Hi, I've got one for you. The surveyors and energy auditors we supply keep having to look into places nobody can crawl into: lofts, the void over a suspended ceiling, big air ducts. They want a small four-wheeled robot, driven by radio, with a camera and its own lights. It has to get through a gap 270 mm wide and 125 mm high, turn right round inside a 450 mm circle, and roll over cables and rubble 15 mm high. It'll bump down off joists, and if it lands on its back it still has to drive home, because nobody can fetch it. Keep it under 3 kg, as it goes up a ladder in one hand. Half a metre a second is fast enough.

The camera should look from at least 10 degrees down to 40 up. Crews already own 2.4 GHz handsets and 5.8 GHz analogue monitors, so use those. They also own 11.1 V, 2.2 Ah lithium packs with XT30 plugs, 24 x 105 x 34 mm, though some brands run to 26 x 107. One pack should give an hour of normal work, which I'd put at 20 W on average. They must be able to change it on site with one key and without uncovering the electronics. It's dry up there but full of dust and fibre, and up to 35 °C. No rain.

We'd make about 50 a year. We're a small robot workshop: there's no money for moulds, and one technician builds each robot at a bench with hand tools and has to be able to replace a dead motor the same way. It's a mid-priced product: watch the cost, but a robot stuck in a client's ceiling costs us more than a better part would.

The designer's answer:

**What the void allows**

The gap and the turning circle fix the outline. I take tyres 110 mm in diameter and 37 mm wide, 205 mm apart across the robot and 202 mm apart along it. That makes 242 mm wide, 110 mm high and 312 mm long. Spinning on the spot sweeps the diagonal, √(242² + 312²) = 395 mm.

A steered front axle can't do this. With the same wheelbase and 35° of lock its turning radius is 202/tan 35° = 288 mm, a circle of 577 mm before the width is added. So the wheels are fixed and the robot steers by skidding. Tracks would skid too, but they need tensioners and draw fibre into their sprockets.

The body is 50 mm high and centred on the axles, so the tyres stand 30 mm clear above and below, and it drives either way up. The lowest fixed point is the nose's screw heads, 33.5 mm below the axle, which leaves 21.5 mm. A 90 mm wheel would leave 11.5 mm and catch on the rubble.

I estimate 2.2 kg and size the loads for 2.5 kg. Each wheel then carries 6.1 N. With a friction coefficient of 1 it slips at 6.1 × 0.055 = 0.34 N m, and turning on the spot, with track and wheelbase nearly equal, asks for about 70% of that. For bumping off a joist I put three times the whole weight, 75 N, on one wheel.

**Four motors outside the body**

One motor a side with a belt would need 0.68 N m and a belt that lives in dust. Instead each wheel gets its own 37 mm gearmotor, 90:1, rated 0.45 N m and limited to 0.8 N m by its driver. At 90 rpm the robot runs π × 0.110 × 1.5 = 0.52 m/s. At 11.1 V the motor idles at 110 × 11.1/12 = 102 rpm, so straight running has some margin; a hard turn on the spot is slower.

Motors inside the body would take the room that battery and board need. I put each in its own housing, bolted to the front or rear face. Between the front pair there is room for the camera's nose, and between the rear pair a 30 mm notch for the video antenna. The motors' shafts sit 7 mm off centre, and I turn them toward the body. The other way round the wheelbase would grow by 28 mm and scrub more in turns.

At the slip limit a motor draws 0.34/0.64 + 0.12 = 0.65 A. With gear and idle losses I estimate 2.2 W of heat when crawling. The closed housing passes it to the air at up to 15 K/W and the lamp adds 4 K, so in a 35 °C loft it settles near 35 + 33 + 4 = 72 °C. That is too close to where PETG softens, so the housings are ASA while the cooler hull and nose are PETG. An 85 °C cut-out on each can opens the winding whatever the controller does.

All of these are filament-printed: at 50 sets a year no mould pays. Holes that must be true are drilled, milled or reamed afterwards.

M3 screws in clearance holes would hold a housing only by friction, which fades as printed plastic creeps, so two 6 mm dowels, 28 mm apart, carry the wheel. The outer one sees 75 × 58.5/28 = 157 N, or 4 MPa on the 6 × 6.5 mm that bears in the plastic. One dowel sits in a round hole and the other in a slot, so spacing errors don't matter. The screws clamp, and take the tipping moment of 75 N at 22 mm from the joint, 1.7 N m. They slant by 25° so that a straight driver reaches them from outside.

**Wheels that come apart**

The motor shaft takes the 75 N at 21.5 mm beyond its boss: 1.6 N m, or 76 MPa in 6 mm steel. A brass coupler with two set screws turns the D shaft into a 12 mm hexagon, and an M4 screw holds the wheel on.

The tyres are bought 1.9 inch crawler tyres. Gluing them would make a worn tyre cost a rim, so I clamp the beads. A red-anodised aluminium ring lies behind the outer lip, and a back ring is drawn down by six tapping screws. A loose spacer between the beads sets their squeeze at 0.55 mm. Rim, spacer and back ring are powder-printed PA12, which gives spokes and screw bosses without supports.

**A camera that will be knocked**

The tilt servo could sit in the hull and work the camera by a rod, but the rod would need a moving seal in the dust wall. A sub-micro servo fits inside the 32 × 42 mm pod, right on the tilt axis. Its horn is held still in the nose, so the case turns with the pod. A brass journal carries the other side.

If the robot drives the pod's upper edge against a bracket, all its grip, 25 N, acts 21 mm from the axis: 0.5 N m, against the servo's 0.2 N m. So the horn is held by a sprung acetal fork that I expect to let go at 0.14 N m. The pod then swings to its stop, and a sweep from stop to stop clicks the horn back in. The camera and servo leads lie in an S in the nose and are tied down behind their seal, so tilting never pulls a plug.

**Dust out, battery in**

One big lid would uncover the electronics at each change of pack. I split it into a lid and a 49 mm battery hatch, both 3 mm aluminium on one sponge gasket. The hatch has a screw at each end only, 143 mm apart, and bows about 0.2 mm under the sponge. A printed sheet of that thickness is some 35 times softer and would lose most of the gasket's squeeze. The metal lid also takes the video transmitter's heat.

The cradle is 29 × 110 mm inside and lined with 3 mm foam pads, so packs of different make all sit tight. Two straps draw the pack down. The XT30 socket stands behind it.

One controller board carries four motor bridges, the lamp dimmer and the supplies. Four motors at their 1.4 A limit draw 5.6 A, and a 10 A fuse and the rocker switch carry everything. Plugs of different voltages don't fit each other.

**Building it**

Each motor goes into its housing at the bench, and the housing is pushed onto its dowels and screwed on. Then come the nose with its finished pod, the lamp covers, the board and radios, the foam in the cable windows, the wheels, and last the lids and battery. A rear motor comes out with its wheel, its housing and its plug on the board; on the right side, the foam round its lead comes out too. For a front one the nose must come off first, because it laps round the housings' inner ends. I accept that for a narrow front.

**Against the ceiling job**

- Gap: met, 242 × 110 mm. The antenna stays within the tyres' outline.
- Turning circle: met, 395 mm.
- 15 mm rubble: met either way up, 21.5 mm. With its stalk rising at 60°, the antenna's cap would leave only about 14 mm when the robot lies on its back. So the stalk rises at 45°: bend, stalk and cap reach 5.3 + 11.3 + 16.6 = 33.2 mm from the axle and leave 21.8 mm. This may cost some range, and the clearance must be measured before release.
- Driving home on its back: met, over 15 mm rubble too.
- Bumps off joists: sized for 75 N on a wheel, to be tested. That load is assumed; it has to be worked out from the joists' height, which the buyer must give, and the tyre's give.
- Mass: met by estimate, 2.2 kg. The loads allow for 2.5 kg.
- Speed: met at 11.1 V, 0.52 m/s; near the end of a charge it may fall just short. The buyer must say before motors are ordered whether that will do; if not, they need a faster winding on the same 90:1 gears. With 56:1 gears a motor would draw 0.34 × 90/(0.64 × 56) + 0.12 = 0.97 A at the slip limit, and its 3.5 W or more would open the cut-out in a 35 °C loft.
- An hour: met on paper with a new pack. The pack holds 11.1 × 2.2 = 24.4 Wh, 1.2 hours at 20 W. An hour takes 82% of that, so a worn pack may miss it; the crews' packs must be measured.
- Tilt: met, 15° down to 45° up.
- Own lights: met, two 1 W lamps. They don't tilt with the camera, so the picture at 45° up is to be tested; if it's dark, they need wider lenses.
- Handset and monitor: met in kind. Range is to be tested, since the control aerial sits inside the rear wall, 37 mm below a metal lid, and the video antenna's cap rises only 8 mm above that lid.
- Dust: gaskets and foam close the covers and lead ports, but the tilt joint, the panel units and the bare motor shafts have small gaps. To be tested; if dust gets in, the shafts and the tilt joint need felt rings and the panel units gaskets. It isn't waterproof.
- 35 °C: met by estimate for the motors at the slip limit, 72 °C against the cut-outs' 85 °C. A wheel held at its full 0.45 N m could pass 85 °C, so the controller eases the current from 80 °C. How warm the closed hull and the PETG lamp covers get is still to be worked out.
- Packs: met. A 26 × 107 mm pack leaves 1.5 mm a side for the foam.
- One key: met, 2 mm for both hatch screws. The board stays covered. Three cable windows join the two bays and, left open, would pass on what falls in beside the pack, so a slit foam plug closes each one round its cables. Fine dust may still creep along the slits, so the hatch shouldn't be opened under falling dust.
- No moulds, hand tools, motor replacement: met at the bench, but the housings must be ordered with their dowel slots milled.
- Cost: not costed; parts and bench hours must be priced before release.

design.py (build123d, millimetres) builds the pieces and their assembly, and ends with product, the parts list, where each made piece names the folder of its shop programs. Its other words: bodies: what moves as one, the first standing still; joins: how the copies of a body hold; joints: a tree, each at 0 in the pose drawn; rolls: how it runs on the floor; cables: drawn only; order: each copy with the way it comes from, and how far; show: about six seconds of the product at work; along: threaded on before the wire is fixed; yearly: how many are made in a year; spec: the ratings, loads, sizes and flows of such a product; drives: what moves each axis. Part 1 of 3:

FILE: design.py
"""Four-wheeled, radio-controlled inspection robot with a tilting camera. It looks along -y; its left side is +x."""

import functools
import math

from build123d import *


# Chassis
WHEELBASE, TRACK, TYRE_D = 202, 205, 110
AXLE = TYRE_D / 2
HULL, HULL_H, EDGE = 158, 50, 3
HALF, TOP = HULL / 2, HULL_H / 2
PLAY, SLIDE = 0.2, 0.4  # between printed faces that push together, and that slide a long way
WALL, LEAD_IN = 2.4, 0.4

# Fastenings
M2_CLEAR, M3_CLEAR, M3_BORE, M3_SINK = 2.4, 3.4, 6, 6.8
INSERT_D, INSERT_L, INSERT_HOLE = 4, 5, 6.2  # M3 heat-set insert
LID_INSERT_L = 7  # stands out of the gasket's seat and stops the lid
SMALL_INSERT_D, SMALL_INSERT_L = 3, 3  # M2 heat-set insert
TAPPING_CLEAR, TAPPING_PILOT = 2.5, 1.75  # 2.2 tapping screw
PLATE_T = 3.04  # aluminium sheet
DRILL_POINT = 0.3  # its length over the drill's diameter
RUBBER_FREE = 1.17  # a rubber plug's size over its hole's

# Hull; heights count from the axles
FLOOR = -TOP + 3
FLANK, END_WALL, END_BEAM, BEAM_Z = 6, 5.6, 11.5, 13
GROOVE_W, GROOVE_DEPTH, GROOVE_PITCH, GROOVES = 6, 3, 10, 4
LID_X, LID_Y, LID_T, SEAM_X, LID_CORNER = 74.5, 76, PLATE_T, -25, 2
GASKET_T, GASKET_SQUEEZED, GASKET_W, LEDGE, SEAT_W = 3, 1.9, 3, 20, 4  # soft and narrow, so that the hatch bows only 0.2 between its screws
LID_Z = LEDGE + GASKET_SQUEEZED
LID_SCREW_Y, HATCH_SCREW_X = 71.5, -50
LID_SCREWS = [(x, s * LID_SCREW_Y) for x in (-20, 70) for s in (-1, 1)]
HATCH_SCREWS = [(HATCH_SCREW_X, s * LID_SCREW_Y) for s in (-1, 1)]
NAIL_NOTCH = 10  # in the rim behind the hatch's rear screw
TIE_XS, TIE_Z = (35, 65), 17  # the screws that tie the motor housings to the hull, above and below
TIE_ANGLE, TIE_GRIP, TIE_SINK, TIE_WASHER = 25, 6, 1.2, (6, 3.2, 0.5)  # they slant, so that a straight driver reaches them along their slots
DOWEL_XS, DOWEL_D, DOWEL_L, DOWEL_OUT, DOWEL_HOLE = (44, 72), 6, 14, 6.5, 7  # ISO 2338 pins take the wheel's load
DOWEL_TIGHT, DOWEL_FREE, DOWEL_SLOT = 15 / 64 * IN, 6.1, 7.5  # drilled in the hull; in the housings a drilled hole and a milled slot
LEAD_X, LEAD_PORT, LAMP_LEAD_Z, POD_PORT = 30.5, (8, 18.5), 5.5, (9, 6)  # openings that pass the leads' plugs
LEAD_SEAL, NOSE_SEAL, SEAL_T, SEAL_SQUEEZED = (15, 25.5), (17, 16.5), 3, 2
MOTOR_LEAD_D, LAMP_LEAD_W, RIBBON_W, RIBBON_X = 3, 2, 2.4, 1.5
SEAL_GRIP, SEAL_SLIT, SEAL_PINCH = 0.4, 0.2, 0.8  # a seal's hole is smaller than its lead, and its recess narrower than itself, which shuts its slits
SADDLE, CABLE_TIE_Y, CABLE_TIE = (6, 8.4, 2.4), -69, (2.5, 1)  # the pod's leads are tied down behind their port
PARTITION, PARTITION_WINDOWS, WINDOW, WINDOW_Z = 3, (-60, -14, 60), (14, 12), -2  # leads pass between the bays
SWITCH_Y, SWITCH_Z, SWITCH_D, SWITCH_BEZEL, PANEL = -39, 7.5, 20, 23, 3  # KCD1 round rocker
METER_Y, METER_PAD, METER_BODY, METER_BEZEL = 28.5, (64, 37), (58.5, 28.5, 11.5), (61.3, 33.3, 2)
METER_RELIEF = (61, 12)  # room for the meter's barbs; it ends within the pad, short of the grooves
SMA_D, SMA_AF, SMA_PANEL = 6.35, 8, 4  # SMA bulkhead, 1/4-36, in the middle of the rear notch
BOSS_D, BOSS_TOP = 8, FLOOR + 4.8

# Motor housings; the origin is where the axle leaves the outer wall, +y points to the hull
NOSE_W = 43
NOSE_WAIST, FILM_T = 39.4, 0.1  # the front housings reach into recesses in the nose's sides
HOUSING_W = HALF - NOSE_WAIST / 2 - SLIDE - FILM_T
HOUSING_BACK, HOUSING_FRONT, HOUSING_TIP = WHEELBASE / 2 - HALF, -31, 22
HOUSING_BEVEL, MOTOR_WALL = 4, 4
SLOT_W, SLOT_WALL, SLOT_CLEAR = 6.2, 6, 3.4  # takes an ISO 7092 M3 washer
CHANNEL_R, CHANNEL_W, CHANNEL_DEPTH, CHANNEL_ARC, CHANNEL_MOUTH = 21, 1.4, 3, (25, 130), (5, 11)  # the lamp lead's way round the motor's room
CAP_T, CAP_SCREWS = 5.2, [(-24.5, 15), (14, -15)]

# JGB37-520 gearmotor
GEARBOX_D, GEARBOX_L, CAN_D, CAN_L, MOTOR_L = 37, 24, 33, 22.7, 52.8
MOTOR_OFFSET, MOTOR_CIRCLE, MOTOR_TAPPED = 7, 31, 5
MOTOR_BOSS_D, MOTOR_BOSS_L, SHAFT_D, SHAFT_L, SHAFT_FLAT, FLAT_L = 12, 6, 6, 21, 2.5, 12
MOTOR_ROOM, PLUG_ROOM, ENCODER_T = GEARBOX_D + 0.6, 11, 1.2
MOTOR_PLUG_X = 2.3 - MOTOR_WALL - MOTOR_L
CUT_OUT_X, CUT_OUT_SIZE = -29, (13.5, 2.4, 5.4)  # thermal cut-out on the can
MOTOR_SCREWS = [(-MOTOR_OFFSET + MOTOR_CIRCLE / 2 * math.cos(a), MOTOR_CIRCLE / 2 * math.sin(a)) for a in (math.radians(30 + 60 * k) for k in range(6))]

# Wheel; z is its axis and points outward from the tyre's middle
TYRE_W, TREAD_DEPTH, TREAD_PAIRS = 37, 3, 14
SEAT_R, FLANGE_R, FLANGE_Z, RIM_Z = 24, 26, 11, 13.5  # 1.9 inch bead seat
BARREL_R, BARREL_IN, LIP_R, LIP_T = 22.5, 20.5, 23.2, 1.2
BEAD_T, BEAD_SQUEEZE, SKIRT = 2.7, 0.55, 1.7  # the rings' skirts stop short of the spacer, so that only the beads are clamped
SPACER_Z, SPACER_R = FLANGE_Z - BEAD_T + BEAD_SQUEEZE, 26.5
SPOKES, SPOKE_W, HUB_D, HUB_FACE, HUB_WEB, HUB_SOCKET = 6, 6, 18, 6.5, 3.5, 5
BEAD_SCREW_R, BEAD_BOSS_D = 20, 5
HEX_AF, HEX_L, COUPLER_D, COUPLER_L, COUPLER_BORE, NECK_SCREW_Z = 12, 7, 10, 21, 12.5, 4.3  # 12 mm wheel hexagon
COLLAR_D, NECK_L, SET_SCREW_Z, HEX_CHAMFER = 15, 6.6, 9.6, 1.6
RING_GROOVE_R, RING_GROOVE, RING_PLAY = 24.6, 0.3, 0.15
# Blocks of one pair of tread rows as (along, across); the other side has them turned round
CROWN_BLOCKS = [[(2, -9), (2.7, -4.8), (1.8, -2.2), (4.7, 1), (10, -3.4), (7.3, -10)],
                [(13.8, -8.2), (13.4, -4.3), (17.2, 1.1), (22.4, -1.2), (23, -3.5), (20, -7)]]
SHORT_LUG = [(1, -20), (1, -15), (1.2, -11), (6.8, -12), (6.6, -15), (6.6, -20)]
LONG_LUG = [(13, -20), (13, -15), (14.2, -10.4), (19.6, -9.2), (18.8, -15), (18.8, -20)]
SEAM, SEAM_T = [(0.2, -2.2), (4.6, 2.2), (8, -0.6), (12.6, -2.4), (16.9, 2.4), (21.5, 0.6)], 0.4  # the mould's seam, a fin that zigzags between the crown blocks
TREAD_TURN, SHORT_LUG_R, LONG_LUG_R = 2.4, 39.5, 36.5

# Lamps; the origin is on the housing's front face
LAMP_X, LAMP_H, LAMP_L, LAMP_CORNER = 50, 36, 16, 2
LAMP_W = 2 * (LAMP_X - NOSE_W / 2 - SLIDE)
LAMP_SCREWS = [(s * 18.4, s * 10.4) for s in (-1, 1)]
LENS_D, LENS_FLATS, LENS_PROUD = 21.4, 20, 1
LENS_FLANGE, LAMP_GASKET_T, LENS_SEAL = 26, 3, 2
STAR_D, STAR_T, STAR_SCREW_Z = 20, 1.6, 9.3
LAMP_BOSS, LAMP_LEAD_X = 3.7, -23
LAMP_PEGS, PEG_D, PEG_L = [(s * 24, s * 12) for s in (-1, 1)], 3, 1.6

# Nose and camera pod; the origin is on the tilt axis
PIVOT_Y, TILT, TILT_DOWN, TILT_UP = -115.5, 35, -15, 45
NOSE_H, NOSE_CHAMFER, NOSE_BACK = 61, 4, -HALF - PLAY - PIVOT_Y
CHEEK = [(-10.5, NOSE_H / 2), (-19, 25.5), (-26.5, 5)]
NOSE_ROOM = [(1.5, 29.2), (19.3, 12.4), (19.3, -11), (11, -11), (3.5, -TOP), (1.5, -TOP)]  # brow and chin stop the pod 2 degrees past its range
NOSE_SCREW_Y, NOSE_TOP_X, NOSE_BOTTOM_X, NOSE_TIE_Z, NOSE_TIE_SEAT = -89.3, 15, 10, -19.8, 16.5
TONGUE_L, TONGUE_TIP, TONGUE_H, TONGUE_MARGIN = 14.6, 7, 10, 4
NOSE_LEAD_Z, LEAD_ROOM_X, LEAD_ROOM_Z = -5.6, (-13, 8), (-11, 2)
POD_W, POD_H, POD_FACE, POD_BACK, POD_CORNER, POD_GAP, POD_ROOF = 32, 42, 22.4, 7, 2.5, 0.4, 1.8
POD_SCREWS = [(sx * 13, sz * 18) for sx in (-1, 1) for sz in (-1, 1)]
POD_HEEL, POD_LEAD_X, KEY_HOLE_D, RUBBER_T = 7, -10, 5, 2
CAMERA_W, CAMERA_BACK, CAMERA_SCREW_Y, CAMERA_SHOULDER, CAMERA_LENS_D, EAR_T = 19, -5, -9.5, -18.6, 14.6, 1.8  # 19 mm micro camera
LENS_GASKET_T = 2
GLASS_D, PUPIL_D = 12.6, 7.2
SERVO_X, SERVO_Z, SERVO_T = (-7.6, 13.4), (-4.8, 14.2), 8.6
SERVO_LUG_X, SERVO_LUG_T, SERVO_SCREW_ZS, SPLINE_D, SPLINE_L = 6.4, 1, (-7.1, 16.5), 4, 3  # 20-tooth servo spline
HORN_D, HORN_X, HORN_T, HORN_ARM, HORN_TIP, HORN_SEAT = 7, 16.5, 1.6, 11, 1.75, 17.2  # the servo's own cross horn, 4.4 high
SAVER_T, SAVER_H, SAVER_BACK, SAVER_CORNER, SAVER_SCREW_Y = 3, 29.6, 30, 8, 24.5  # the servo saver, in a window of the left cheek
SAVER_ARM, SAVER_ROOT, SAVER_NECK, SAVER_SLOT = 21, 3.4, 1.6, 3  # its spring arms
SAVER_SHOE, SAVER_RAMP, SAVER_NOTCH, SAVER_PRELOAD = 4.2, 0.7, 1.7, 0.5  # their notched shoes
JOURNAL_SEAT, JOURNAL_PLAY, JOURNAL_L, PIVOT_INSERT_L = 8, 0.1, 3, 3

# Electrics, in the hull's frame
BOARD_AT, BOARD_SIZE, BOARD_T = (21, -14), (82, 96), 1.6
BOARD_HOLES = [(sx * 36.5, sy * 43.5) for sx in (-1, 1) for sy in (-1, 1)]
SOCKETS = {"front left motor": (20, -43), "front right motor": (-20, -43), "rear left motor": (20, 43), "rear right motor": (-20, 43),
           "battery": (-32, 18), "switch": (-31, -17), "left lamp": (4.5, -43), "right lamp": (-4.5, -43), "servo": (21.5, 22.5), "camera": (-17, -2.5),
           "video": (0, 43), "receiver": (36, 18), "meter": (36, 5)}  # on the board
BOARD_REST = (-38.5, 11.5)  # bears the push of the battery lead's plug
SPREADER_AT, SPREADER_Z, SPREADER_SIZE, SPREADER_HOLES = (4, 52), 17.3, (48, 28), [(-19, 8), (19, 8)]
VIDEO_SIZE, VIDEO_HOLES, GAP_PAD = (28, 28, 5.4), 20, (16, 24, 2)
RECEIVER_AT = (56, 52)
BATTERY_AT, BATTERY_SIZE = (-55.5, -12.5), (24, 105, 34)
CRADLE, CRADLE_LEAD_IN, CRADLE_PAD, CRADLE_PAD_YS = (29, 110, 14), 1.2, (20, 9, 3), (-26, 26)  # takes packs to 27 x 108 between its pads
FLOOR_PAD, BATTERY_LIFT = (22, 15, 6), 4.5  # two straps draw the pack down on two pads; the hatch doesn't touch it
STRAP, STRAP_YS, STRAP_TUNNEL, STRAP_BRIDGE = (10, 1.2), (-9, 9), (10.6, 1.8), (20, 35, 4.2)
PULL_RIBBON_Y, PULL_RIBBON = 44, (12, 0.4, 38)
XT30_AT, XT30_SIZE, XT30_GRIP = (-50, 56, 3.9), (5.2, 10.2, 12), 8  # behind the pack, with a finger's room on both sides
XT30_FLANGE, XT30_SCREW_Y, STAND_W = (8, 22, 2.5), 8, 11
ANTENNA_PLUG_L, ANTENNA_BEND, ANTENNA_ANGLE, ANTENNA_STALK, ANTENNA_CAP = 10, 18, 45, 16, (16, 13)  # a steeper stalk would catch rubble when the robot lies on its back
COUPLING_L, COUPLING_THREAD, COUPLING_LIP, FERRULE_D = 8, 4.5, 1.5, 4.5  # SMA plug
AERIAL_SIZE, AERIAL_Z = (40, 8, 0.3), -15  # inside the rear wall, facing the notch, 37 below the metal lid

ADD, CUT, KEEP = Mode.ADD, Mode.SUBTRACT, Mode.INTERSECT
X, Y, Z = Vector(1, 0, 0), Vector(0, 1, 0), Vector(0, 0, 1)
BASE = (Align.CENTER, Align.CENTER, Align.MIN)


# ---- Features

def block(xs, ys, zs, mode=ADD):
    """A box between two values on each axis."""
    with Locations(tuple(sum(v) / 2 for v in (xs, ys, zs))):
        Box(*(abs(b - a) for a, b in (xs, ys, zs)), mode=mode)


def rod(points, along, d, length, mode=ADD):
    """Cylinders that start at the points."""
    with Locations(*(Plane(p, z_dir=along) for p in points)):
        Cylinder(d / 2, length, align=BASE, mode=mode)


def bore(points, along, d, depth):
    rod(points, along, d, depth, CUT)


def lead_in(point, along, d):
    """The chamfer at the mouth of a bore."""
    with Locations(Plane(point, z_dir=along)):
        Cone(d / 2 + LEAD_IN, d / 2 - LEAD_IN, 2 * LEAD_IN, align=BASE, mode=CUT)


def drilled(points, along, d, depth):
    """Blind holes that end in the drill's point."""
    bore(points, along, d, depth)
    with Locations(*(Plane(Vector(p) + along * depth, z_dir=along) for p in points)):
        Cone(d / 2, 0, DRILL_POINT * d, align=BASE, mode=CUT)


def outline(plane, points, radius=0):
    with BuildSketch(plane) as sketch:
        Polygon(*points, align=None)
        if radius:
            fillet(sketch.vertices(), radius)
    return sketch.sketch


def prism(axis, points, span, mode=ADD, radius=0):
    """An outline in (y, z), (x, z) or (x, y), extruded along the third axis."""
    start, end = sorted(span)
    plane, way = {"x": (Plane.YZ.offset(start), X), "y": (Plane.XZ.offset(-start), Y), "z": (Plane.XY.offset(start), Z)}[axis]
    extrude(outline(plane, points, radius), end - start, dir=way, mode=mode)


def turned(points, mode=ADD):
    """A profile in (radius, z), revolved about z."""
    revolve(outline(Plane.XZ, points), Axis.Z, mode=mode)


def both(size):
    return -size, size


def oblong(w, h, u=0, v=0):
    return [(u - w / 2, v - h / 2), (u + w / 2, v - h / 2), (u + w / 2, v + h / 2), (u - w / 2, v + h / 2)]


def folded(points):
    """The upper half of an outline, and its mirror image."""
    return [*points, *((u, -v) for u, v in reversed(points))]


def chamfered(w, h, c):
    return folded([(-w / 2, h / 2 - c), (-w / 2 + c, h / 2), (w / 2 - c, h / 2), (w / 2, h / 2 - c)])


def around(radius, count, start=0):
    return [(radius * math.cos(a), radius * math.sin(a)) for a in (math.radians(start + 360 * k / count) for k in range(count))]


def hexagon(across):
    return around(across / math.sqrt(3), 6)


def gabled(w, h, u, v):
    """A window whose roof prints without support."""
    return [(u - w / 2, v - h / 2), (u + w / 2, v - h / 2), (u + w / 2, v + h / 2), (u, v + h / 2 + w / 2), (u - w / 2, v + h / 2)]


def lens_face(plane, play=0):
    with BuildSketch(plane) as sketch:
        Circle(LENS_D / 2 + play)
        Rectangle(LENS_FLATS + 2 * play, 2 * LENS_D, mode=KEEP)
    return sketch.sketch


def spline_teeth():
    return [p for pair in zip(around(SPLINE_D / 2, 20), around(SPLINE_D / 2 - 0.2, 20, 9)) for p in pair]


def saver_back(play=0):
    """The upper corner of the servo saver's base, in (y, z)."""
    return [(SAVER_BACK - SAVER_CORNER + play / 2, SAVER_H / 2 + play), (SAVER_BACK + play, SAVER_H / 2 - SAVER_CORNER + play / 2)]


def board_points(points):
    return [(BOARD_AT[0] + x, BOARD_AT[1] + y) for x, y in points]


def housing_outline(grow=0):
    """A motor housing's side, in (y, z)."""
    return folded([(HOUSING_BACK, TOP + grow), (HOUSING_FRONT + HOUSING_BEVEL - grow / 2, HOUSING_TIP + grow), (HOUSING_FRONT - grow, HOUSING_TIP - HOUSING_BEVEL + grow / 2)])


def round_motor(radius, angle):
    """A point in (y, z) about the motor's axis; 0 degrees is toward the hull."""
    return radius * math.cos(math.radians(angle)) - MOTOR_OFFSET, radius * math.sin(math.radians(angle))


def tie_way(sy, sz):
    """From a housing screw's tip to its head."""
    return Vector(0, sy * math.cos(math.radians(TIE_ANGLE)), sz * math.sin(math.radians(TIE_ANGLE)))


SPREADER_SCREWS = [(SPREADER_AT[0] + x, SPREADER_AT[1] + y) for x, y in SPREADER_HOLES]
VIDEO_SCREWS = oblong(VIDEO_HOLES, VIDEO_HOLES)
SADDLE_Z = NOSE_LEAD_Z - POD_PORT[1] / 2


# ---- Body

def make_hull():
    inside, rim, beam, end = HALF - FLANK, LID_X - SEAT_W, HALF - END_BEAM, HALF - END_WALL
    corbel = [LEDGE - 2, LEDGE - 2 - (inside - rim)]
    with BuildPart() as hull:
        prism("y", chamfered(HULL, HULL_H, EDGE), both(HALF))
        # Grooved flanks, filled where switch and meter sit
        for side in (-1, 1):
            for k in range(GROOVES):
                z = (k - (GROOVES - 1) / 2) * GROOVE_PITCH
                prism("y", [(side * HALF, z - GROOVE_W / 2), (side * (HALF - GROOVE_DEPTH), z), (side * HALF, z + GROOVE_W / 2)], both(HALF - MOTOR_WALL), CUT)
        rod([(inside, SWITCH_Y, SWITCH_Z)], X, SWITCH_BEZEL, FLANK)
        prism("x", oblong(*METER_PAD, METER_Y), (inside, HALF))
        # Battery bay and electronics bay under a common seat for the lids
        for side in (-1, 1):
            wall, seat = SEAM_X + side * PARTITION / 2, SEAM_X + side * SEAT_W
            prism("y", [(wall, FLOOR), (side * inside, FLOOR), (side * inside, corbel[1]), (side * rim, corbel[0]), (side * rim, TOP), (seat, TOP), (seat, corbel[0]), (wall, corbel[1])], both(end), CUT)
        for s in (-1, 1):
            prism("x", [(s * end, LEDGE), (s * beam, LEDGE), (s * beam, BEAM_Z), (s * end, BEAM_Z - (end - beam))], both(inside))
            for side in (-1, 1):
                block((side * (TIE_XS[0] - BOSS_D / 2), side * inside), (s * beam, s * end), (FLOOR, LEDGE))
        prism("z", oblong(2 * (LID_X + PLAY), 2 * (LID_Y + PLAY)), (LEDGE, TOP), CUT, LID_CORNER)
        block([HATCH_SCREW_X + v for v in both(NAIL_NOTCH / 2)], (LID_Y, HALF), (LID_Z, TOP), CUT)
        # Inserts, dowel holes, lead ports and seal recesses for the motor housings
        for sy in (-1, 1):
            for sz in (-1, 1):
                out = tie_way(sy, sz)
                mouths = [Vector(side * x, sy * HALF, sz * TIE_Z) - out * TIE_SINK for side in (-1, 1) for x in TIE_XS]
                bore(mouths, out, INSERT_D + 1, 3 * TIE_SINK)
                bore(mouths, -out, INSERT_D, INSERT_HOLE)
            dowels = [(side * x, sy * HALF, 0) for side in (-1, 1) for x in DOWEL_XS]
            drilled(dowels, -sy * Y, DOWEL_TIGHT, DOWEL_L - DOWEL_OUT)
        for x in both(LEAD_X):
            for s in (-1, 1):
                prism("y", oblong(*LEAD_PORT, x), (s * beam, s * HALF), CUT, 2)
                prism("y", oblong(LEAD_SEAL[0] - SEAL_PINCH, LEAD_SEAL[1] + 2 * PLAY, x), (s * (HALF - SEAL_SQUEEZED), s * HALF), CUT, 3)
        for y in PARTITION_WINDOWS:
            prism("x", gabled(*WINDOW, y, WINDOW_Z), (SEAM_X - PARTITION, SEAM_X + PARTITION), CUT)
        # Tongues for the nose
        tip = -HALF - TONGUE_L
        prism("x", [(-HALF, TOP), (tip, TOP), (tip, TOP - TONGUE_TIP), (-HALF, TOP - TONGUE_TIP - TONGUE_L)], both(NOSE_TOP_X + TONGUE_MARGIN))
        block(both(NOSE_BOTTOM_X + TONGUE_MARGIN), (tip, -HALF), (-TOP, -TOP + TONGUE_H))
        chamfer(hull.edges().group_by(Axis.Y)[0].filter_by(Axis.Z), 2 * LEAD_IN)
        bore([(x, NOSE_SCREW_Y, TOP) for x in both(NOSE_TOP_X)], -Z, INSERT_D, INSERT_HOLE)
        bore([(x, NOSE_SCREW_Y, -TOP) for x in both(NOSE_BOTTOM_X)], Z, INSERT_D, INSERT_HOLE)
        bore([(0, tip, NOSE_TIE_Z)], Y, INSERT_D, INSERT_HOLE)
        prism("y", oblong(*POD_PORT, 0, NOSE_LEAD_Z), (-HALF, -end), CUT, 2)
        prism("y", oblong(NOSE_SEAL[0] - SEAL_PINCH, NOSE_SEAL[1] + 2 * PLAY, 0, NOSE_LEAD_Z), (-HALF, SEAL_SQUEEZED - PLAY - HALF), CUT, 3)
        # Saddle under that port, with a tunnel for the cable tie
        (w, l, deck), (tie_w, tie_t) = SADDLE, CABLE_TIE
        block(both(w / 2), (-end, l - end), (FLOOR, SADDLE_Z))
        prism("x", oblong(tie_w + 2 * SLIDE, tie_t + 2 * SLIDE, CABLE_TIE_Y, SADDLE_Z - deck - tie_t / 2 - SLIDE), both(w / 2), CUT)
        # Panel openings, thinned from behind for the barbs
        bore([(HALF, SWITCH_Y, SWITCH_Z)], -X, SWITCH_D + PLAY, END_BEAM)
        block((HALF - PANEL, HALF), (SWITCH_Y - 1.2, SWITCH_Y + 1.2), (SWITCH_Z, SWITCH_Z + SWITCH_D / 2 + 0.9), CUT)
        bore([(HALF - PANEL, SWITCH_Y, SWITCH_Z)], -X, SWITCH_BEZEL - 1, END_BEAM)
        prism("x", oblong(METER_BODY[0] + 2 * PLAY, METER_BODY[1] + 2 * PLAY, METER_Y), (rim, HALF), CUT)
        prism("x", oblong(*METER_RELIEF, METER_Y), (rim, HALF - PANEL), CUT)
        bore([(0, HALF, 0)], -Y, SMA_D + PLAY, END_WALL)
        prism("y", hexagon(SMA_AF + 2 * PLAY), (end, HALF - SMA_PANEL), CUT)
        # Brackets that hold the transmitter up against the lid
        for x, y in SPREADER_SCREWS:
            front, under = y - BOSS_D / 2, SPREADER_Z - INSERT_HOLE - 1
            prism("x", [(end, SPREADER_Z), (front, SPREADER_Z), (front, under), (end, under - (end - front))], (x - BOSS_D / 2, x + BOSS_D / 2))
            bore([(x, y, SPREADER_Z)], -Z, INSERT_D, INSERT_HOLE)
        bore([(x, y, LID_Z) for x, y in LID_SCREWS + HATCH_SCREWS], -Z, INSERT_D, INSERT_HOLE + LID_INSERT_L - INSERT_L)
        # Bosses, battery cradle with the straps' bridge, and the battery socket's stand
        bosses = board_points(BOARD_HOLES)
        rod([(x, y, FLOOR) for x, y in bosses], Z, BOSS_D, BOSS_TOP - FLOOR)
        rod([(x, y, FLOOR) for x, y in board_points([BOARD_REST])], Z, BOSS_D / 2, BOSS_TOP - FLOOR)
        bore([(x, y, BOSS_TOP) for x, y in bosses], -Z, INSERT_D, INSERT_HOLE - 0.4)
        (x, y), (w, l, h) = BATTERY_AT, CRADLE
        block((-inside, x + w / 2 + WALL), (-beam, y + l / 2 + WALL), (FLOOR, FLOOR + h))
        prism("z", oblong(w, l, x, y), (FLOOR, FLOOR + h), CUT)
        with BuildSketch(Plane.XY.offset(FLOOR + h)):
            with Locations((x, y + CRADLE_LEAD_IN)):
                Rectangle(w + 2 * CRADLE_LEAD_IN, l)
        extrude(amount=-CRADLE_LEAD_IN, taper=45, mode=CUT)
        (deck, span, high), (wide, low) = STRAP_BRIDGE, STRAP_TUNNEL
        prism("z", oblong(w, span, x, y), (FLOOR, FLOOR + high))
        for v in STRAP_YS:
            prism("z", oblong(w, wide, x, y + v), (FLOOR, FLOOR + high), CUT)
            prism("z", oblong(deck, wide, x, y + v), (FLOOR + low, FLOOR + high))
        (x, y, z), seat = XT30_AT, XT30_AT[2] - XT30_FLANGE[2]
        block((x - STAND_W / 2, x + STAND_W / 2), (BATTERY_AT[1] + l / 2 + CRADLE_LEAD_IN, beam), (FLOOR, seat))
        block((x - XT30_SIZE[0] / 2 - PLAY, x + STAND_W / 2), [y + v for v in both(XT30_SIZE[1] / 2 + PLAY)], (FLOOR, seat), CUT)
        bore([(x, y + v, seat) for v in both(XT30_SCREW_Y)], -Z, SMALL_INSERT_D, SMALL_INSERT_L + 1.5)
    return hull.part


def housing_section(span, end):
    """The tapered body of a motor housing, chamfered along its top and bottom at one end."""
    with BuildPart() as body:
        prism("x", housing_outline(), span)
        chamfer([e for e in body.faces().sort_by(Axis.X)[end].edges() if abs(e.center().Z) > HOUSING_TIP], EDGE)
    return body.part


@functools.cache
def motor_housing():
    with BuildPart() as housing:
        add(housing_section((-HOUSING_W, 0), -1))
        # Room for the gearmotor, seat for its boss, and ways for its lead and its thermal cut-out
        bore([(-MOTOR_WALL, -MOTOR_OFFSET, 0)], -X, MOTOR_ROOM, HOUSING_W)
        bore([(-MOTOR_WALL, 0, 0)], X, MOTOR_BOSS_D + PLAY, MOTOR_WALL)
        lead_in((-HOUSING_W, -MOTOR_OFFSET, 0), X, MOTOR_ROOM)
        lead_in((-MOTOR_WALL, 0, 0), X, MOTOR_BOSS_D + PLAY)
        bore([(0, y, z) for y, z in MOTOR_SCREWS], -X, M3_CLEAR, MOTOR_WALL)
        block((-HOUSING_W, LEAD_X + LEAD_PORT[0] / 2 - HALF), (0, HOUSING_BACK - WALL), both(PLUG_ROOM), CUT)
        prism("y", oblong(*LEAD_PORT, LEAD_X - HALF), (HOUSING_BACK - WALL, HOUSING_BACK), CUT, 2)
        block((-HOUSING_W, CUT_OUT_X + 1), (0, CAN_D / 2 - MOTOR_OFFSET + CUT_OUT_SIZE[1] + SLIDE), both(CUT_OUT_SIZE[2] / 2 + SLIDE), CUT)
        # A slot and a hole for the dowels
        (slot, hole), d = (x - HALF for x in DOWEL_XS), DOWEL_FREE
        with BuildSketch(Plane.XZ.offset(-HOUSING_BACK)):
            with Locations((slot, 0)):
                SlotOverall(DOWEL_SLOT, d)
        extrude(amount=DOWEL_HOLE, mode=CUT)
        chamfer([e for e in housing.edges(Select.LAST) if e.center().Y > HOUSING_BACK - PLAY], LEAD_IN)
        drilled([(hole, HOUSING_BACK, 0)], -Y, d, DOWEL_HOLE)
        lead_in((hole, HOUSING_BACK, 0), -Y, d)
        # Screw slots in both faces: turned over, the housing serves the other side
        for s in (-1, 1):
            out = tie_way(-1, s)
            seat, side, mouth = Vector(0, HOUSING_BACK, s * TIE_Z) + out * TIE_GRIP, Vector(0, s * out.Z, -s * out.Y) * SLOT_CLEAR, HOUSING_BACK - SLOT_WALL
            roof, floor = seat + side, seat - side
            lip, ramp = roof + out * ((mouth - roof.Y) / out.Y), floor + out * TOP
            for x in TIE_XS:
                prism("x", [*((v.Y, v.Z) for v in (ramp, floor, roof, lip)), (mouth, ramp.Z)], [x - HALF + v for v in both(SLOT_W / 2)], CUT)
                bore([seat + X * (x - HALF)], -out, M3_CLEAR, 2 * TIE_GRIP)
    return housing.part


def make_front_housing():
    x = LAMP_X - HALF
    with BuildPart() as housing:
        add(motor_housing())
        bore([(x + u, HOUSING_FRONT, v) for u, v in LAMP_SCREWS], Y, INSERT_D, INSERT_HOLE - 0.6)
        bore([(x, HOUSING_FRONT, v) for v in both(STAR_SCREW_Z)], Y, SMALL_INSERT_D, SMALL_INSERT_L + 1.5)
        for (u, v), slot in zip(LAMP_PEGS, (SLIDE, 0)):
            prism("y", oblong(PEG_D + PLAY + 2 * slot, PEG_D + PLAY, x + u, v), (HOUSING_FRONT, HOUSING_FRONT + PEG_L + SLIDE), CUT, 1)
        # The lamp's lead lies in a channel of its own under the film, walled off from the encoder's magnet
        start, end = CHANNEL_ARC
        with BuildSketch(Plane.YZ.offset(-HOUSING_W)):
            SlotArc(Edge.make_three_point_arc(*(round_motor(CHANNEL_R, a) for a in (start, 90, end))), CHANNEL_W)
        extrude(amount=CHANNEL_DEPTH, mode=CUT)
        front, (low, high), deep = HOUSING_FRONT + 1.4, CHANNEL_MOUTH, x + LAMP_LEAD_X + 2
        prism("x", [(front, low), *(round_motor(CHANNEL_R + v, end) for v in both(CHANNEL_W / 2)), (front, high)], (-HOUSING_W, deep), CUT)
        block((x - LAMP_W / 2 + WALL, deep), (HOUSING_FRONT, front), CHANNEL_MOUTH, CUT)
    return housing.part


def make_rear_housing():
    with BuildPart() as housing:
        add(motor_housing())
        bore([(-HOUSING_W, y, z) for y, z in CAP_SCREWS], X, INSERT_D, INSERT_HOLE)
    return housing.part


def make_housing_film():  # shuts a front housing's inner end
    with BuildPart() as film:
        prism("z", housing_outline(-PLAY), (0, FILM_T))
    return film.part


def make_housing_cap():
    with BuildPart() as cap:
        add(housing_section((-CAP_T, 0), 0))
        rod([(0, -MOTOR_OFFSET, 0)], X, MOTOR_ROOM - 2 * PLAY, 1)  # spigot
        chamfer(cap.faces().sort_by(Axis.X)[-1].edges(), LEAD_IN)
        bore([(1, -MOTOR_OFFSET, 0)], -X, CAN_D, CAP_T + 1 - WALL)
        block((0, 1), (0, HOUSING_BACK), both(PLUG_ROOM), CUT)
        with Locations(*(Plane((-CAP_T, y, z), z_dir=-X) for y, z in CAP_SCREWS)):
            CounterSinkHole(M3_CLEAR / 2, M3_SINK / 2, counter_sink_angle=90)
    return cap.part


def cover_sheet(x0, x1, holes, sunk):
    with BuildPart() as cover:
        block((x0, x1), both(LID_Y), (0, LID_T))
        fillet([e for e in cover.edges().filter_by(Axis.Z) if abs(e.center().X) > LID_X - 1], LID_CORNER)
        bore([(x, y, 0) for x, y in holes], Z, M3_CLEAR, LID_T)
        with Locations(*((x, y, LID_T) for x, y in sunk)):
            CounterSinkHole(M3_CLEAR / 2, M3_SINK / 2, counter_sink_angle=90)  # ISO 10642 M3
    return cover.part


def make_lid():
    return cover_sheet(SEAM_X + PLAY, LID_X, LID_SCREWS, LID_SCREWS)


def make_battery_hatch():
    return cover_sheet(-LID_X, SEAM_X - PLAY, HATCH_SCREWS, HATCH_SCREWS[:1])


def make_lid_gasket():
    """Self-adhesive soft sponge, 35 kPa at 25% (ASTM D1056 2A1)."""
    with BuildPart() as gasket:
        prism("z", oblong(2 * LID_X, 2 * LID_Y), (0, GASKET_T), radius=LID_CORNER)
        for side in (-1, 1):
            x0, x1 = SEAM_X + side * GASKET_W, side * (LID_X - GASKET_W)
            prism("z", oblong(abs(x1 - x0), 2 * (HALF - END_BEAM), (x0 + x1) / 2), (0, GASKET_T), CUT, 1)
        bore([(x, y, 0) for x, y in LID_SCREWS + HATCH_SCREWS], Z, INSERT_D + 0.4, GASKET_T)
    return gasket.part


def pad(w, l, thickness):
    with BuildPart() as soft:
        prism("z", oblong(w, l), (0, thickness), radius=3)
    return soft.part


def make_floor_pad():
    return pad(*FLOOR_PAD)


def make_cradle_pad():
    return pad(*CRADLE_PAD)


def make_battery_strap():
    """It runs under the cradle's bridge and laps on top of the pack, whose underside is z = 0."""
    (width, t), side, high = STRAP, BATTERY_SIZE[0] / 2, BATTERY_SIZE[2]
    edge, under = STRAP_BRIDGE[0] / 2, STRAP_TUNNEL[1] - BATTERY_LIFT
    with BuildPart() as strap:
        with BuildSketch(Plane.XZ) as loop:
            Polygon((-edge, under), (edge, under), (side, 0), (side, high), (-side, high), (-side, 0), align=None)
            fillet(loop.vertices().group_by(Axis.Y)[-1], 2)
            inside = loop.face()
            offset(amount=t)
            add(inside, mode=CUT)
        extrude(amount=width / 2, both=True)
        block(both(edge), both(width / 2), (high + t, high + 2 * t))
    return strap.part


def make_pull_ribbon():
    """Its short leg is stuck to the cradle; the long one, pulled by its tab, lifts the pack's rear end."""
    (width, t, high), wall, side = PULL_RIBBON, -CRADLE[0] / 2, BATTERY_SIZE[0] / 2
    with BuildPart() as ribbon:
        prism("y", [(wall, 8), (wall, -t), (side + t, -t), (side + t, high - t), (side + width, high - t), (side + width, high), (side, high), (side, 0), (wall + t, 0), (wall + t, 8)], both(width / 2))
    return ribbon.part


def ring(outside, inside, length):
    with BuildPart() as washer:
        Cylinder(outside / 2, length, align=BASE)
        Hole(inside / 2)
    return washer.part


def lead_seal(size, slits, hole=0):
    """A foam patch, squeezed round a port by the piece that is screwed on. The leads go in by slits from its upper edge, and press into the foam."""
    with BuildPart() as patch:
        prism("z", oblong(*size), (0, SEAL_T), radius=3)
        for x, foot in slits:
            block([x + v for v in both(SEAL_SLIT / 2)], (foot, size[1]), (0, SEAL_T), CUT)
        if hole:
            bore([(0, 0, 0)], Z, hole, SEAL_T)
    return patch.part


def make_motor_lead_seal():
    """At the front, the lamp's two cores lie in its slit."""
    return lead_seal(LEAD_SEAL, [(0, 0)], MOTOR_LEAD_D - SEAL_GRIP)


def make_nose_lead_seal():
    return lead_seal(NOSE_SEAL, [(x, (SEAL_GRIP - RIBBON_W) / 2) for x in both(RIBBON_X)])


def window_seal(*leads):
    """A foam plug, squeezed into a window of the partition. It is drawn as its leads press it open; the knife slits by which they go in are left out."""
    w, h = (v + SEAL_PINCH for v in WINDOW)
    with BuildPart() as plug:
        prism("x", gabled(w, h, 0, WINDOW_Z), both(SEAL_T / 2))
        for d, (y, z), heading in leads:
            along = Vector(heading)
            bore([Vector(0, y, z) - along * WINDOW[0]], along, d, 2 * WINDOW[0])
    return plug.part


def make_front_window_seal():
    return window_seal((MOTOR_LEAD_D, (-1, 0), (0.76, 0.64, 0.04)), (LAMP_LEAD_W, (-2, -4), (0.86, 0.36, 0.35)))


def make_battery_window_seal():
    return window_seal((2.2, (2, -1), (0.64, -0.26, 0.72)), (2.2, (-2, -1), (0.75, -0.33, 0.57)))


def make_rear_window_seal():
    return window_seal((MOTOR_LEAD_D, (1, 0), (0.51, -0.86, 0.02)))


def make_cable_tie():
    """Drawn tight round the saddle's deck, whose top is z = 0, and the pod's two leads."""
    (width, t), side, deck, bundle = CABLE_TIE, SADDLE[0] / 2, SADDLE[2], RIBBON_W / 3
    with BuildPart() as tie:
        with BuildSketch(Plane.XZ) as loop:
            Polygon((-side, -deck), (side, -deck), (side, 0), (bundle, RIBBON_W), (-bundle, RIBBON_W), (-side, 0), align=None)
            inside = loop.face()
            offset(amount=t)
            add(inside, mode=CUT)
        extrude(amount=width / 2, both=True)
        block((side, side + 4), both(width / 2 + 1), (-deck, 1))  # head
    return tie.part


# ---- Lamps

def make_lamp_cover():
    with BuildPart() as cover:
        prism("y", chamfered(LAMP_W, LAMP_H, LAMP_CORNER), (-LAMP_L, 0))
        chamfer(cover.faces().sort_by(Axis.Y)[0].edges(), 0.6)
        prism("y", lamp_room(0), (WALL - LAMP_L, 0), CUT, 1)
        extrude(lens_face(Plane.XZ, 0.15), LAMP_L, mode=CUT)
        bore([(x, 0, z) for x, z in LAMP_SCREWS], -Y, M3_CLEAR, LAMP_L)
        rod([(x, 0, z) for x, z in LAMP_PEGS], Y, PEG_D, PEG_L)
        chamfer(cover.edges().group_by(Axis.Y)[-1], LEAD_IN)
    return cover.part


def lamp_room(play):
    """The inside of a lamp cover, with a screw boss in two corners."""
    w, h = LAMP_W / 2 - WALL - play, LAMP_H / 2 - WALL - play
    x, z = (v - LAMP_BOSS - play for v in LAMP_SCREWS[1])
    side = [(w, -h), (w, z), (x, z), (x, h)]
    return side + [(-u, -v) for u, v in side]


def make_lamp_gasket():
    return ring(LENS_FLANGE, LENS_D, LAMP_GASKET_T)


def make_lamp_spreader():
    with BuildPart() as plate:
        prism("z", lamp_room(0.5), (0, PLATE_T), radius=1.5)
        prism("z", oblong(12, 7, LAMP_LEAD_X - 2, sum(CHANNEL_MOUTH) / 2 - 1), (0, PLATE_T), CUT, 1.5)
        bore([(0, v, 0) for v in both(STAR_SCREW_Z)], Z, 3.2, PLATE_T)
    return plate.part


def make_led():
    with BuildPart() as led:
        prism("z", around(STAR_D / math.sqrt(3), 6, 30), (0, STAR_T))
        for s in (-1, 1):
            prism("z", oblong(M2_CLEAR, 6, 0, s * (STAR_SCREW_Z + 1.8)), (0, STAR_T), CUT, 1)
        rod([(0, 0, STAR_T)], Z, 5, 2.5)
        fillet(led.edges().sort_by(Axis.Z)[-1], 2)
    return led.part


def make_lamp_lens():
    front = LAMP_L + LENS_PROUD - PLATE_T - STAR_T
    flange = front - LENS_PROUD - WALL - LENS_SEAL
    with BuildPart() as lens:
        turned([(2.8, 0), (4, 0), (8, 3.6), (LENS_D / 2, flange - 1), (LENS_FLANGE / 2, flange - 1), (LENS_FLANGE / 2, flange), (0, flange), (0, 3), (2.8, 3)])
        extrude(lens_face(Plane.XY.offset(flange)), front - flange)
        # Flutes that widen the beam
        for k in range(-6, 7):
            x = 1.3 * k
            prism("y", [(x - 0.6, front), (x, front - 0.08), (x + 0.6, front)], both(math.sqrt(9.2**2 - x**2)), CUT)
    return lens.part


# ---- Nose and camera pod

def make_nose():
    side, tip, screw_y = NOSE_W / 2, -HALF - TONGUE_L - PIVOT_Y, NOSE_SCREW_Y - PIVOT_Y
    with BuildPart() as nose:
        prism("x", folded([(NOSE_BACK, NOSE_H / 2), *CHEEK]), both(side))
        chamfer([e for f in nose.faces().filter_by(Axis.X) for e in f.edges() if e.center().Y < NOSE_BACK - 1], NOSE_CHAMFER)
        mouth = NOSE_ROOM[0][0]
        prism("x", [(-NOSE_H, NOSE_H), (mouth, NOSE_H), *NOSE_ROOM, (mouth, -NOSE_H), (-NOSE_H, -NOSE_H)], both(POD_W / 2 + POD_GAP), CUT)
        # Recesses for the ends of the front housings, with a lead-in at the back
        waist, axle = NOSE_WAIST / 2, -WHEELBASE / 2 - PIVOT_Y
        recess = [(y + axle, z) for y, z in housing_outline(SLIDE)]
        front, high = recess[2]
        for s in (-1, 1):
            prism("x", recess, (s * waist, s * side), CUT)
            prism("z", [(s * waist, front), (s * side, front), (s * side, front + waist - side)], both(high), CUT)
            prism("z", [(s * waist, NOSE_BACK), (s * waist, NOSE_BACK - 3), (s * (waist - 1), NOSE_BACK)], both(TOP), CUT)
        # Pockets for the hull's tongues
        top, low = TOP + PLAY / 2, TOP - TONGUE_TIP - 2 * PLAY
        prism("x", [(NOSE_BACK, top), (tip, top), (tip, low), (NOSE_BACK, low - (NOSE_BACK - tip))], both(side), CUT)
        block(both(NOSE_BOTTOM_X + TONGUE_MARGIN + PLAY), (tip, NOSE_BACK), (-top, -TOP + TONGUE_H + PLAY), CUT)
        bore([(x, screw_y, TOP) for x in both(NOSE_TOP_X)], Z, M3_CLEAR, NOSE_H)
        bore([(x, screw_y, -TOP) for x in both(NOSE_BOTTOM_X)], -Z, M3_CLEAR, NOSE_H)
        bore([(0, 0, NOSE_TIE_Z)], Y, M3_CLEAR, tip)
        block(both(M3_CLEAR / 2 + 0.1), (tip - 0.6, tip), (-top, -TOP + TONGUE_H + PLAY), CUT)  # two steps bridge the hole in printing
        prism("y", oblong(M3_CLEAR + 0.2, M3_CLEAR + 0.2, 0, NOSE_TIE_Z), (tip - 1.2, tip), CUT)
        bore([(0, 0, NOSE_TIE_Z)], Y, M3_BORE, NOSE_TIE_SEAT)
        # Room in which the pod's leads bend, clear of the chin
        (x0, x1), (z0, z1) = LEAD_ROOM_X, LEAD_ROOM_Z
        prism("y", [(x0, z0), (x1, z0), (x1, z1), (x0, z1)], (NOSE_ROOM[1][0], NOSE_BACK - WALL), CUT, 2)
        prism("y", oblong(*POD_PORT, 0, NOSE_LEAD_Z), (NOSE_BACK - WALL, NOSE_BACK), CUT, 2)
        # Window and insert for the servo saver, reamed seat for the journal
        cheek, shoulder, high = POD_W / 2 + POD_GAP, SAVER_SHOE + 2 * SLIDE, SAVER_H / 2 + PLAY
        prism("x", folded([(-high, shoulder), (-shoulder, high), *saver_back(PLAY)]), (cheek, side), CUT)
        bore([(cheek, SAVER_SCREW_Y, 0)], -X, INSERT_D, INSERT_HOLE)
        bore([(0, 0, 0)], -X, JOURNAL_SEAT, side)
    return nose.part


def make_camera_pod():
    side, top, front = POD_W / 2, POD_H / 2, WALL - POD_FACE
    x, z, back = side - WALL, POD_H / 2 - POD_ROOF, POD_BACK - WALL
    with BuildPart() as pod:
        prism("y", oblong(POD_W, POD_H), (front, POD_BACK), radius=POD_CORNER)
        # The room inside leaves a screw post in each corner
        post_x, post_z = POD_SCREWS[-1][0] - 3, POD_SCREWS[-1][1] - 3
        prism("y", folded([(-x, post_z), (-post_x, post_z), (-post_x, z), (post_x, z), (post_x, post_z), (x, post_z)]), (front, back), CUT)
        prism("x", [(back, -z), (back - POD_HEEL + 1, -z), (back, POD_HEEL - 1 - z)], both(x))
        prism("x", [(front, top), (POD_BACK - 2, top), (POD_BACK, top - 2), (POD_BACK, POD_HEEL - top), (POD_BACK - POD_HEEL, -top), (front, -top)], both(side), KEEP)
        bore([(u, front, v) for u, v in POD_SCREWS], Y, SMALL_INSERT_D, SMALL_INSERT_L + 1.5)
        # Posts for the servo's lugs, with holes for the key opposite
        for near, far in ((SERVO_Z[0] - PLAY, SERVO_Z[0] - 6), (SERVO_Z[1] + PLAY, z)):
            block((SERVO_LUG_X + SERVO_LUG_T, x), (-3, back), (near, far))
        bore([(0, 0, v) for v in SERVO_SCREW_ZS], X, TAPPING_PILOT, side)
        bore([(0, 0, v) for v in SERVO_SCREW_ZS], -X, KEY_HOLE_D, side)
        # Pivots. The boss is low: it leaves 2.4 for the servo's lead as the servo goes in, and then 5.4 for the camera's plug, in line with the port
        block((-x, PIVOT_INSERT_L - side), (-BOSS_D / 2, back), both(BOSS_D / 2))
        bore([(0, 0, 0)], -X, INSERT_D, side)
        bore([(0, 0, 0)], X, HORN_D + 2 * PLAY, side)
        prism("y", oblong(*POD_PORT[::-1], POD_LEAD_X), (back, POD_BACK), CUT, 2)
    return pod.part


def make_faceplate():
    with BuildPart() as plate:
        prism("y", oblong(POD_W, POD_H), (-POD_FACE, WALL - POD_FACE), radius=POD_CORNER)
        chamfer(plate.faces().sort_by(Axis.Y)[0].edges(), 0.4)
        bore([(0, -POD_FACE, 0)], Y, CAMERA_LENS_D + 0.6, WALL)
        lead_in((0, WALL - POD_FACE, 0), -Y, CAMERA_LENS_D + 0.6)
        bore([(x, -POD_FACE, z) for x, z in POD_SCREWS], Y, M2_CLEAR, WALL)
        # Ears for the camera's side screws
        for s in (-1, 1):
            block((s * CAMERA_W / 2, s * (CAMERA_W / 2 + EAR_T)), (WALL - POD_FACE, CAMERA_SCREW_Y + 3.5), both(6))
        bore([(-POD_W / 2, CAMERA_SCREW_Y, 0)], X, M2_CLEAR, POD_W)
    return plate.part

def make_lens_gasket():
    return ring(CAMERA_W - 0.6, CAMERA_LENS_D, LENS_GASKET_T)


def make_key_plug():
    with BuildPart() as plug:
        Cylinder(RUBBER_FREE * KEY_HOLE_D / 2, RUBBER_T, align=BASE)
    return plug.part


def make_pod_grommet():
    with BuildPart() as plug:  # its knife slit is left out
        prism("z", oblong(*(RUBBER_FREE * v for v in POD_PORT)), (0, RUBBER_T), radius=2 * RUBBER_FREE)
        with BuildSketch():
            SlotOverall(RIBBON_W + 0.6, 1.7)
        extrude(amount=RUBBER_T, mode=CUT)
    return plug.part


def make_pivot_journal():
    r = (JOURNAL_SEAT - JOURNAL_PLAY) / 2
    with BuildPart() as journal:
        turned([(0, 0), (r - LEAD_IN, 0), (r, LEAD_IN), (r, JOURNAL_L), (0, JOURNAL_L)])
        with Locations((0, 0, JOURNAL_L)):
            CounterSinkHole(M3_CLEAR / 2, M3_SINK / 2, counter_sink_angle=90)  # ISO 10642 M3
    return journal.part


def make_servo_saver():
    """A fork that holds the horn by two of its tips, in notches of 90 degrees; a third tip runs on the fork's middle.

    It is drawn as cut, its shoes closer than they sit. It holds 0.08 N m without play and lets go at 0.14 (strain 0.9%), under the servo's 0.2.
    The knocked pod then swings to its stop, and a sweep from stop to stop clicks the horn back in at 0.08.
    """
    apex = HORN_ARM - HORN_TIP + HORN_TIP * math.sqrt(2) - SAVER_PRELOAD
    lip, back, root = apex - SAVER_NOTCH, apex + SAVER_NECK, SAVER_H / 2 - SAVER_ROOT
    middle, seat = root - SAVER_SLOT, HORN_ARM + PLAY / 2
    with BuildPart() as saver:
        with BuildSketch() as fork:
            Polygon(*folded([(seat - SAVER_SLOT, middle), (SAVER_ARM, middle), (SAVER_ARM, root), (SAVER_SHOE + SAVER_RAMP, apex), (SAVER_SHOE, lip + SAVER_RAMP),
                             (SAVER_NOTCH, lip), (0, apex), (-SAVER_NOTCH, lip), (-SAVER_SHOE, lip + SAVER_RAMP), (-SAVER_SHOE, back), (SAVER_SHOE, back),
                             (SAVER_ARM - 1, SAVER_H / 2), *saver_back()])[::-1], align=None)
            fillet(fork.vertices().filter_by_position(Axis.X, SAVER_ARM - PLAY, SAVER_ARM + PLAY), SAVER_SLOT / 2 - PLAY)
            with BuildSketch(mode=CUT):
                Circle(seat)
                Rectangle(2 * seat, 2 * middle, mode=KEEP)
        extrude(amount=SAVER_T)
        with Locations((SAVER_SCREW_Y, 0, SAVER_T)):
            CounterSinkHole(M3_CLEAR / 2, M3_SINK / 2, counter_sink_angle=90)  # ISO 10642 M3
    return saver.part


def make_camera():
    with BuildPart() as camera:
        prism("y", oblong(CAMERA_W, CAMERA_W), (CAMERA_BACK - 8.5, CAMERA_BACK), radius=2)
        rod([(0, CAMERA_BACK, 0)], -Y, CAMERA_W - 0.6, CAMERA_BACK - CAMERA_SHOULDER)
        rod([(0, CAMERA_SHOULDER, 0)], -Y, CAMERA_LENS_D, POD_FACE + CAMERA_SHOULDER + 0.2)
        chamfer(camera.faces().sort_by(Axis.Y)[0].edges(), 0.4)
        bore([(0, -POD_FACE - 0.2, 0)], Y, GLASS_D, 0.6)
        for s in (-1, 1):
            bore([(s * CAMERA_W / 2, CAMERA_SCREW_Y, 0)], -s * X, 2, 3)
    return camera.part


def make_camera_glass():
    """The front element fills the barrel; a ring parts its rim from the pupil."""
    rim, pupil = GLASS_D / 2 - 0.1, PUPIL_D / 2
    with BuildPart() as glass:
        with BuildSketch(Plane.XZ):
            with BuildLine():
                Polyline((0, 1.6), (0, 0), (rim, 0), (rim, 0.3))
                RadiusArc((rim, 0.3), (pupil, 1.1), -18)
                Polyline((pupil, 1.1), (pupil, 0.8), (pupil - 0.7, 0.8))
                RadiusArc((pupil - 0.7, 0.8), (0, 1.6), -6)
            make_face()
        revolve(axis=Axis.Z)
    return glass.part


def make_servo():
    with BuildPart() as servo:
        block(SERVO_X, both(SERVO_T / 2), SERVO_Z)
        fillet(servo.edges().filter_by(Axis.X), 0.8)
        block((SERVO_LUG_X, SERVO_LUG_X + SERVO_LUG_T), both(SERVO_T / 2 - 0.8), (SERVO_SCREW_ZS[0] - 2, SERVO_SCREW_ZS[1] + 2))
        bore([(SERVO_LUG_X, 0, z) for z in SERVO_SCREW_ZS], X, TAPPING_CLEAR, SERVO_LUG_T)
        bore([(SERVO_X[1], 0, 0)], -X, SPLINE_D + 0.06, 4)
        bore([(SERVO_X[1] - 2, 0, 0)], -X, SPLINE_D + 2.06, 2)
    return servo.part


def make_servo_output():
    with BuildPart() as output:
        rod([(SERVO_X[1], 0, 0)], -X, SPLINE_D, 3.95)
        rod([(SERVO_X[1] - 2.03, 0, 0)], -X, SPLINE_D + 2, 1.92)  # the collar that keeps it in its case
        prism("x", spline_teeth(), (SERVO_X[1], SERVO_X[1] + SPLINE_L))
        bore([(SERVO_X[1] + SPLINE_L, 0, 0)], -X, 2, 5)
    return output.part


def make_servo_horn():
    start = SERVO_X[1] + 0.3
    with BuildPart() as horn:
        rod([(start, 0, 0)], X, HORN_D, HORN_X + HORN_T - start)
        with BuildSketch(Plane.YZ.offset(HORN_X)):
            for turn in (0, 90):
                SlotOverall(2 * HORN_ARM, 2 * HORN_TIP, turn)
        extrude(amount=HORN_T)
        prism("x", spline_teeth(), (start, SERVO_X[1] + SPLINE_L), CUT)
        bore([(start, 0, 0)], X, 2.2, HORN_X)
        bore([(HORN_SEAT, 0, 0)], X, 4.2, HORN_X)
    return horn.part


# ---- Wheel

def tread_block(points, root, envelope, draft=0, pocket=False):
    """One block of the tread, from the radius root out to the envelope."""
    middle = sum(s for s, _ in points) / len(points)
    with BuildPart() as lug:
        extrude(outline(Plane.YZ.offset(AXLE + 0.2), [(s - middle, a) for s, a in points]), AXLE + 0.2 - root, dir=-X, taper=-draft)
        add(envelope, mode=KEEP)
        if pocket:
            side = math.copysign(1, points[0][1])
            block((root + 1.3, root + 6.8), both(1.4), (side * (TYRE_W / 2 - 1.6), side * TYRE_W), CUT)
    return lug.part.rotate(Axis.Z, math.degrees(middle / AXLE))


def tyre_seam(root):
    """The fin, a ring of straight runs from the radius root to the tread's face."""
    turns = [(2 * math.pi * k / TREAD_PAIRS + s / AXLE, a) for k in range(TREAD_PAIRS) for s, a in SEAM]
    section = oblong(AXLE - root, SEAM_T, (AXLE + root) / 2)
    ribs = [Wire.make_polygon([(r * math.cos(t), r * math.sin(t), a + v) for r, v in section]) for t, a in turns]
    return Solid(Shell([Face.make_surface_from_curves(e, f) for a, b in zip(ribs, ribs[1:] + ribs[:1]) for e, f in zip(a.edges(), b.edges())])).fix()


def make_tyre():
    crown, side, bead = AXLE - TREAD_DEPTH, TYRE_W / 2, FLANGE_Z - BEAD_T
    with BuildPart() as envelope:
        turned(folded([(AXLE, 5), (AXLE - 1.2, 13.6), (AXLE - 6.5, side - 1.2), (42, side), (34, side - 0.6), (34, 15.2), (40, 15.8), (45.5, 14.4), (49.6, 10.8), (crown - 1, 5)]))
    blocks = []
    for flip in (lambda p: p, lambda p: [(2 * TREAD_TURN - s, -a) for s, a in p]):
        blocks += [tread_block(flip(p), crown - 2.5, envelope.part, draft=5) for p in CROWN_BLOCKS]
        blocks += [tread_block(flip(SHORT_LUG), SHORT_LUG_R, envelope.part, pocket=True), tread_block(flip(LONG_LUG), LONG_LUG_R, envelope.part)]
    with BuildPart() as tyre:
        with BuildSketch(Plane.XZ):
            with BuildLine():
                ThreePointArc((50.8, 11), (46, 15.2), (39, 16.8))
                ThreePointArc((39, 16.8), (32, 15.8), (FLANGE_R + 0.5, 13.2))
                Polyline((FLANGE_R + 0.5, 13.2), (FLANGE_R + 0.2, FLANGE_Z), (SEAT_R, FLANGE_Z), (SEAT_R, bead), (28.2, bead), (28.5, 11.8))
                ThreePointArc((28.5, 11.8), (33, 14), (39, 14.8))
                ThreePointArc((39, 14.8), (45, 13.4), (48.9, 10.2))
                mirror(about=Plane.XZ)
                ThreePointArc((50.8, 11), (crown, 0), (50.8, -11))
                ThreePointArc((48.9, 10.2), (crown - 2, 0), (48.9, -10.2))
            make_face()
        revolve(axis=Axis.Z)
        with PolarLocations(0, TREAD_PAIRS):
            add(blocks)
        add(tyre_seam(crown - 1))
    return tyre.part


def make_tyre_foam():
    with BuildPart() as foam:
        turned(folded([(SPACER_R, 8), (29, 8), (33, 13.5), (44.5, 13.4), (48.7, 10), (AXLE - TREAD_DEPTH - 2.1, 2.5)]))
    return foam.part


def make_rim():
    seat = HUB_FACE - HUB_WEB
    with BuildPart() as rim:
        turned([(BARREL_IN, -FLANGE_Z), (BARREL_R - 0.5, -FLANGE_Z), (BARREL_R, 0.5 - FLANGE_Z), (BARREL_R, RIM_Z - LIP_T), (LIP_R, RIM_Z - LIP_T), (LIP_R, RIM_Z), (BARREL_R - 0.5, RIM_Z), (BARREL_IN, 9)])
        rod([(0, 0, seat - HUB_SOCKET)], Z, HUB_D, HUB_SOCKET + HUB_WEB)
        with BuildPart(mode=Mode.PRIVATE) as spoke:
            with BuildSketch(Plane.XZ):
                with BuildLine():
                    ThreePointArc((6, HUB_FACE), (14, 9.8), (BARREL_IN + 0.8, 8))
                    Polyline((BARREL_IN + 0.8, 8), (BARREL_IN + 0.8, 2), (14, 3), (6, seat - HUB_SOCKET + 1), (6, HUB_FACE))
                make_face()
            extrude(amount=SPOKE_W / 2, both=True)
            rod([(BEAD_SCREW_R - 0.2, 0, -FLANGE_Z)], Z, BEAD_BOSS_D - 0.2, FLANGE_Z + 4)  # screw boss
        with PolarLocations(0, SPOKES):
            add(spoke.part)
        bore([(x, y, -FLANGE_Z) for x, y in around(BEAD_SCREW_R, SPOKES)], Z, TAPPING_PILOT, 8.5)
        prism("z", hexagon(HEX_AF + PLAY), (seat - HUB_SOCKET, seat), CUT)
        extrude(outline(Plane.XY.offset(seat - HUB_SOCKET), hexagon(HEX_AF + PLAY + 2 * LEAD_IN)), 2 * LEAD_IN, taper=45, mode=CUT)
        bore([(0, 0, seat)], Z, 4.4, HUB_WEB)
    return rim.part


def make_red_ring():
    hole, recess, step, skirt, face = BARREL_R + RING_PLAY, LIP_R + RING_PLAY, RIM_Z - LIP_T, FLANGE_Z - SKIRT, RIM_Z - RING_GROOVE
    with BuildPart() as bead_ring:
        turned([(hole, skirt), (SEAT_R - 0.4, skirt), (SEAT_R, skirt + 0.4), (SEAT_R, FLANGE_Z), (FLANGE_R, FLANGE_Z), (FLANGE_R, RIM_Z - 0.5), (FLANGE_R - 0.5, RIM_Z),
                (RING_GROOVE_R + 0.6, RIM_Z), (RING_GROOVE_R, face), (recess, face), (recess, step), (hole, step)])
    return bead_ring.part
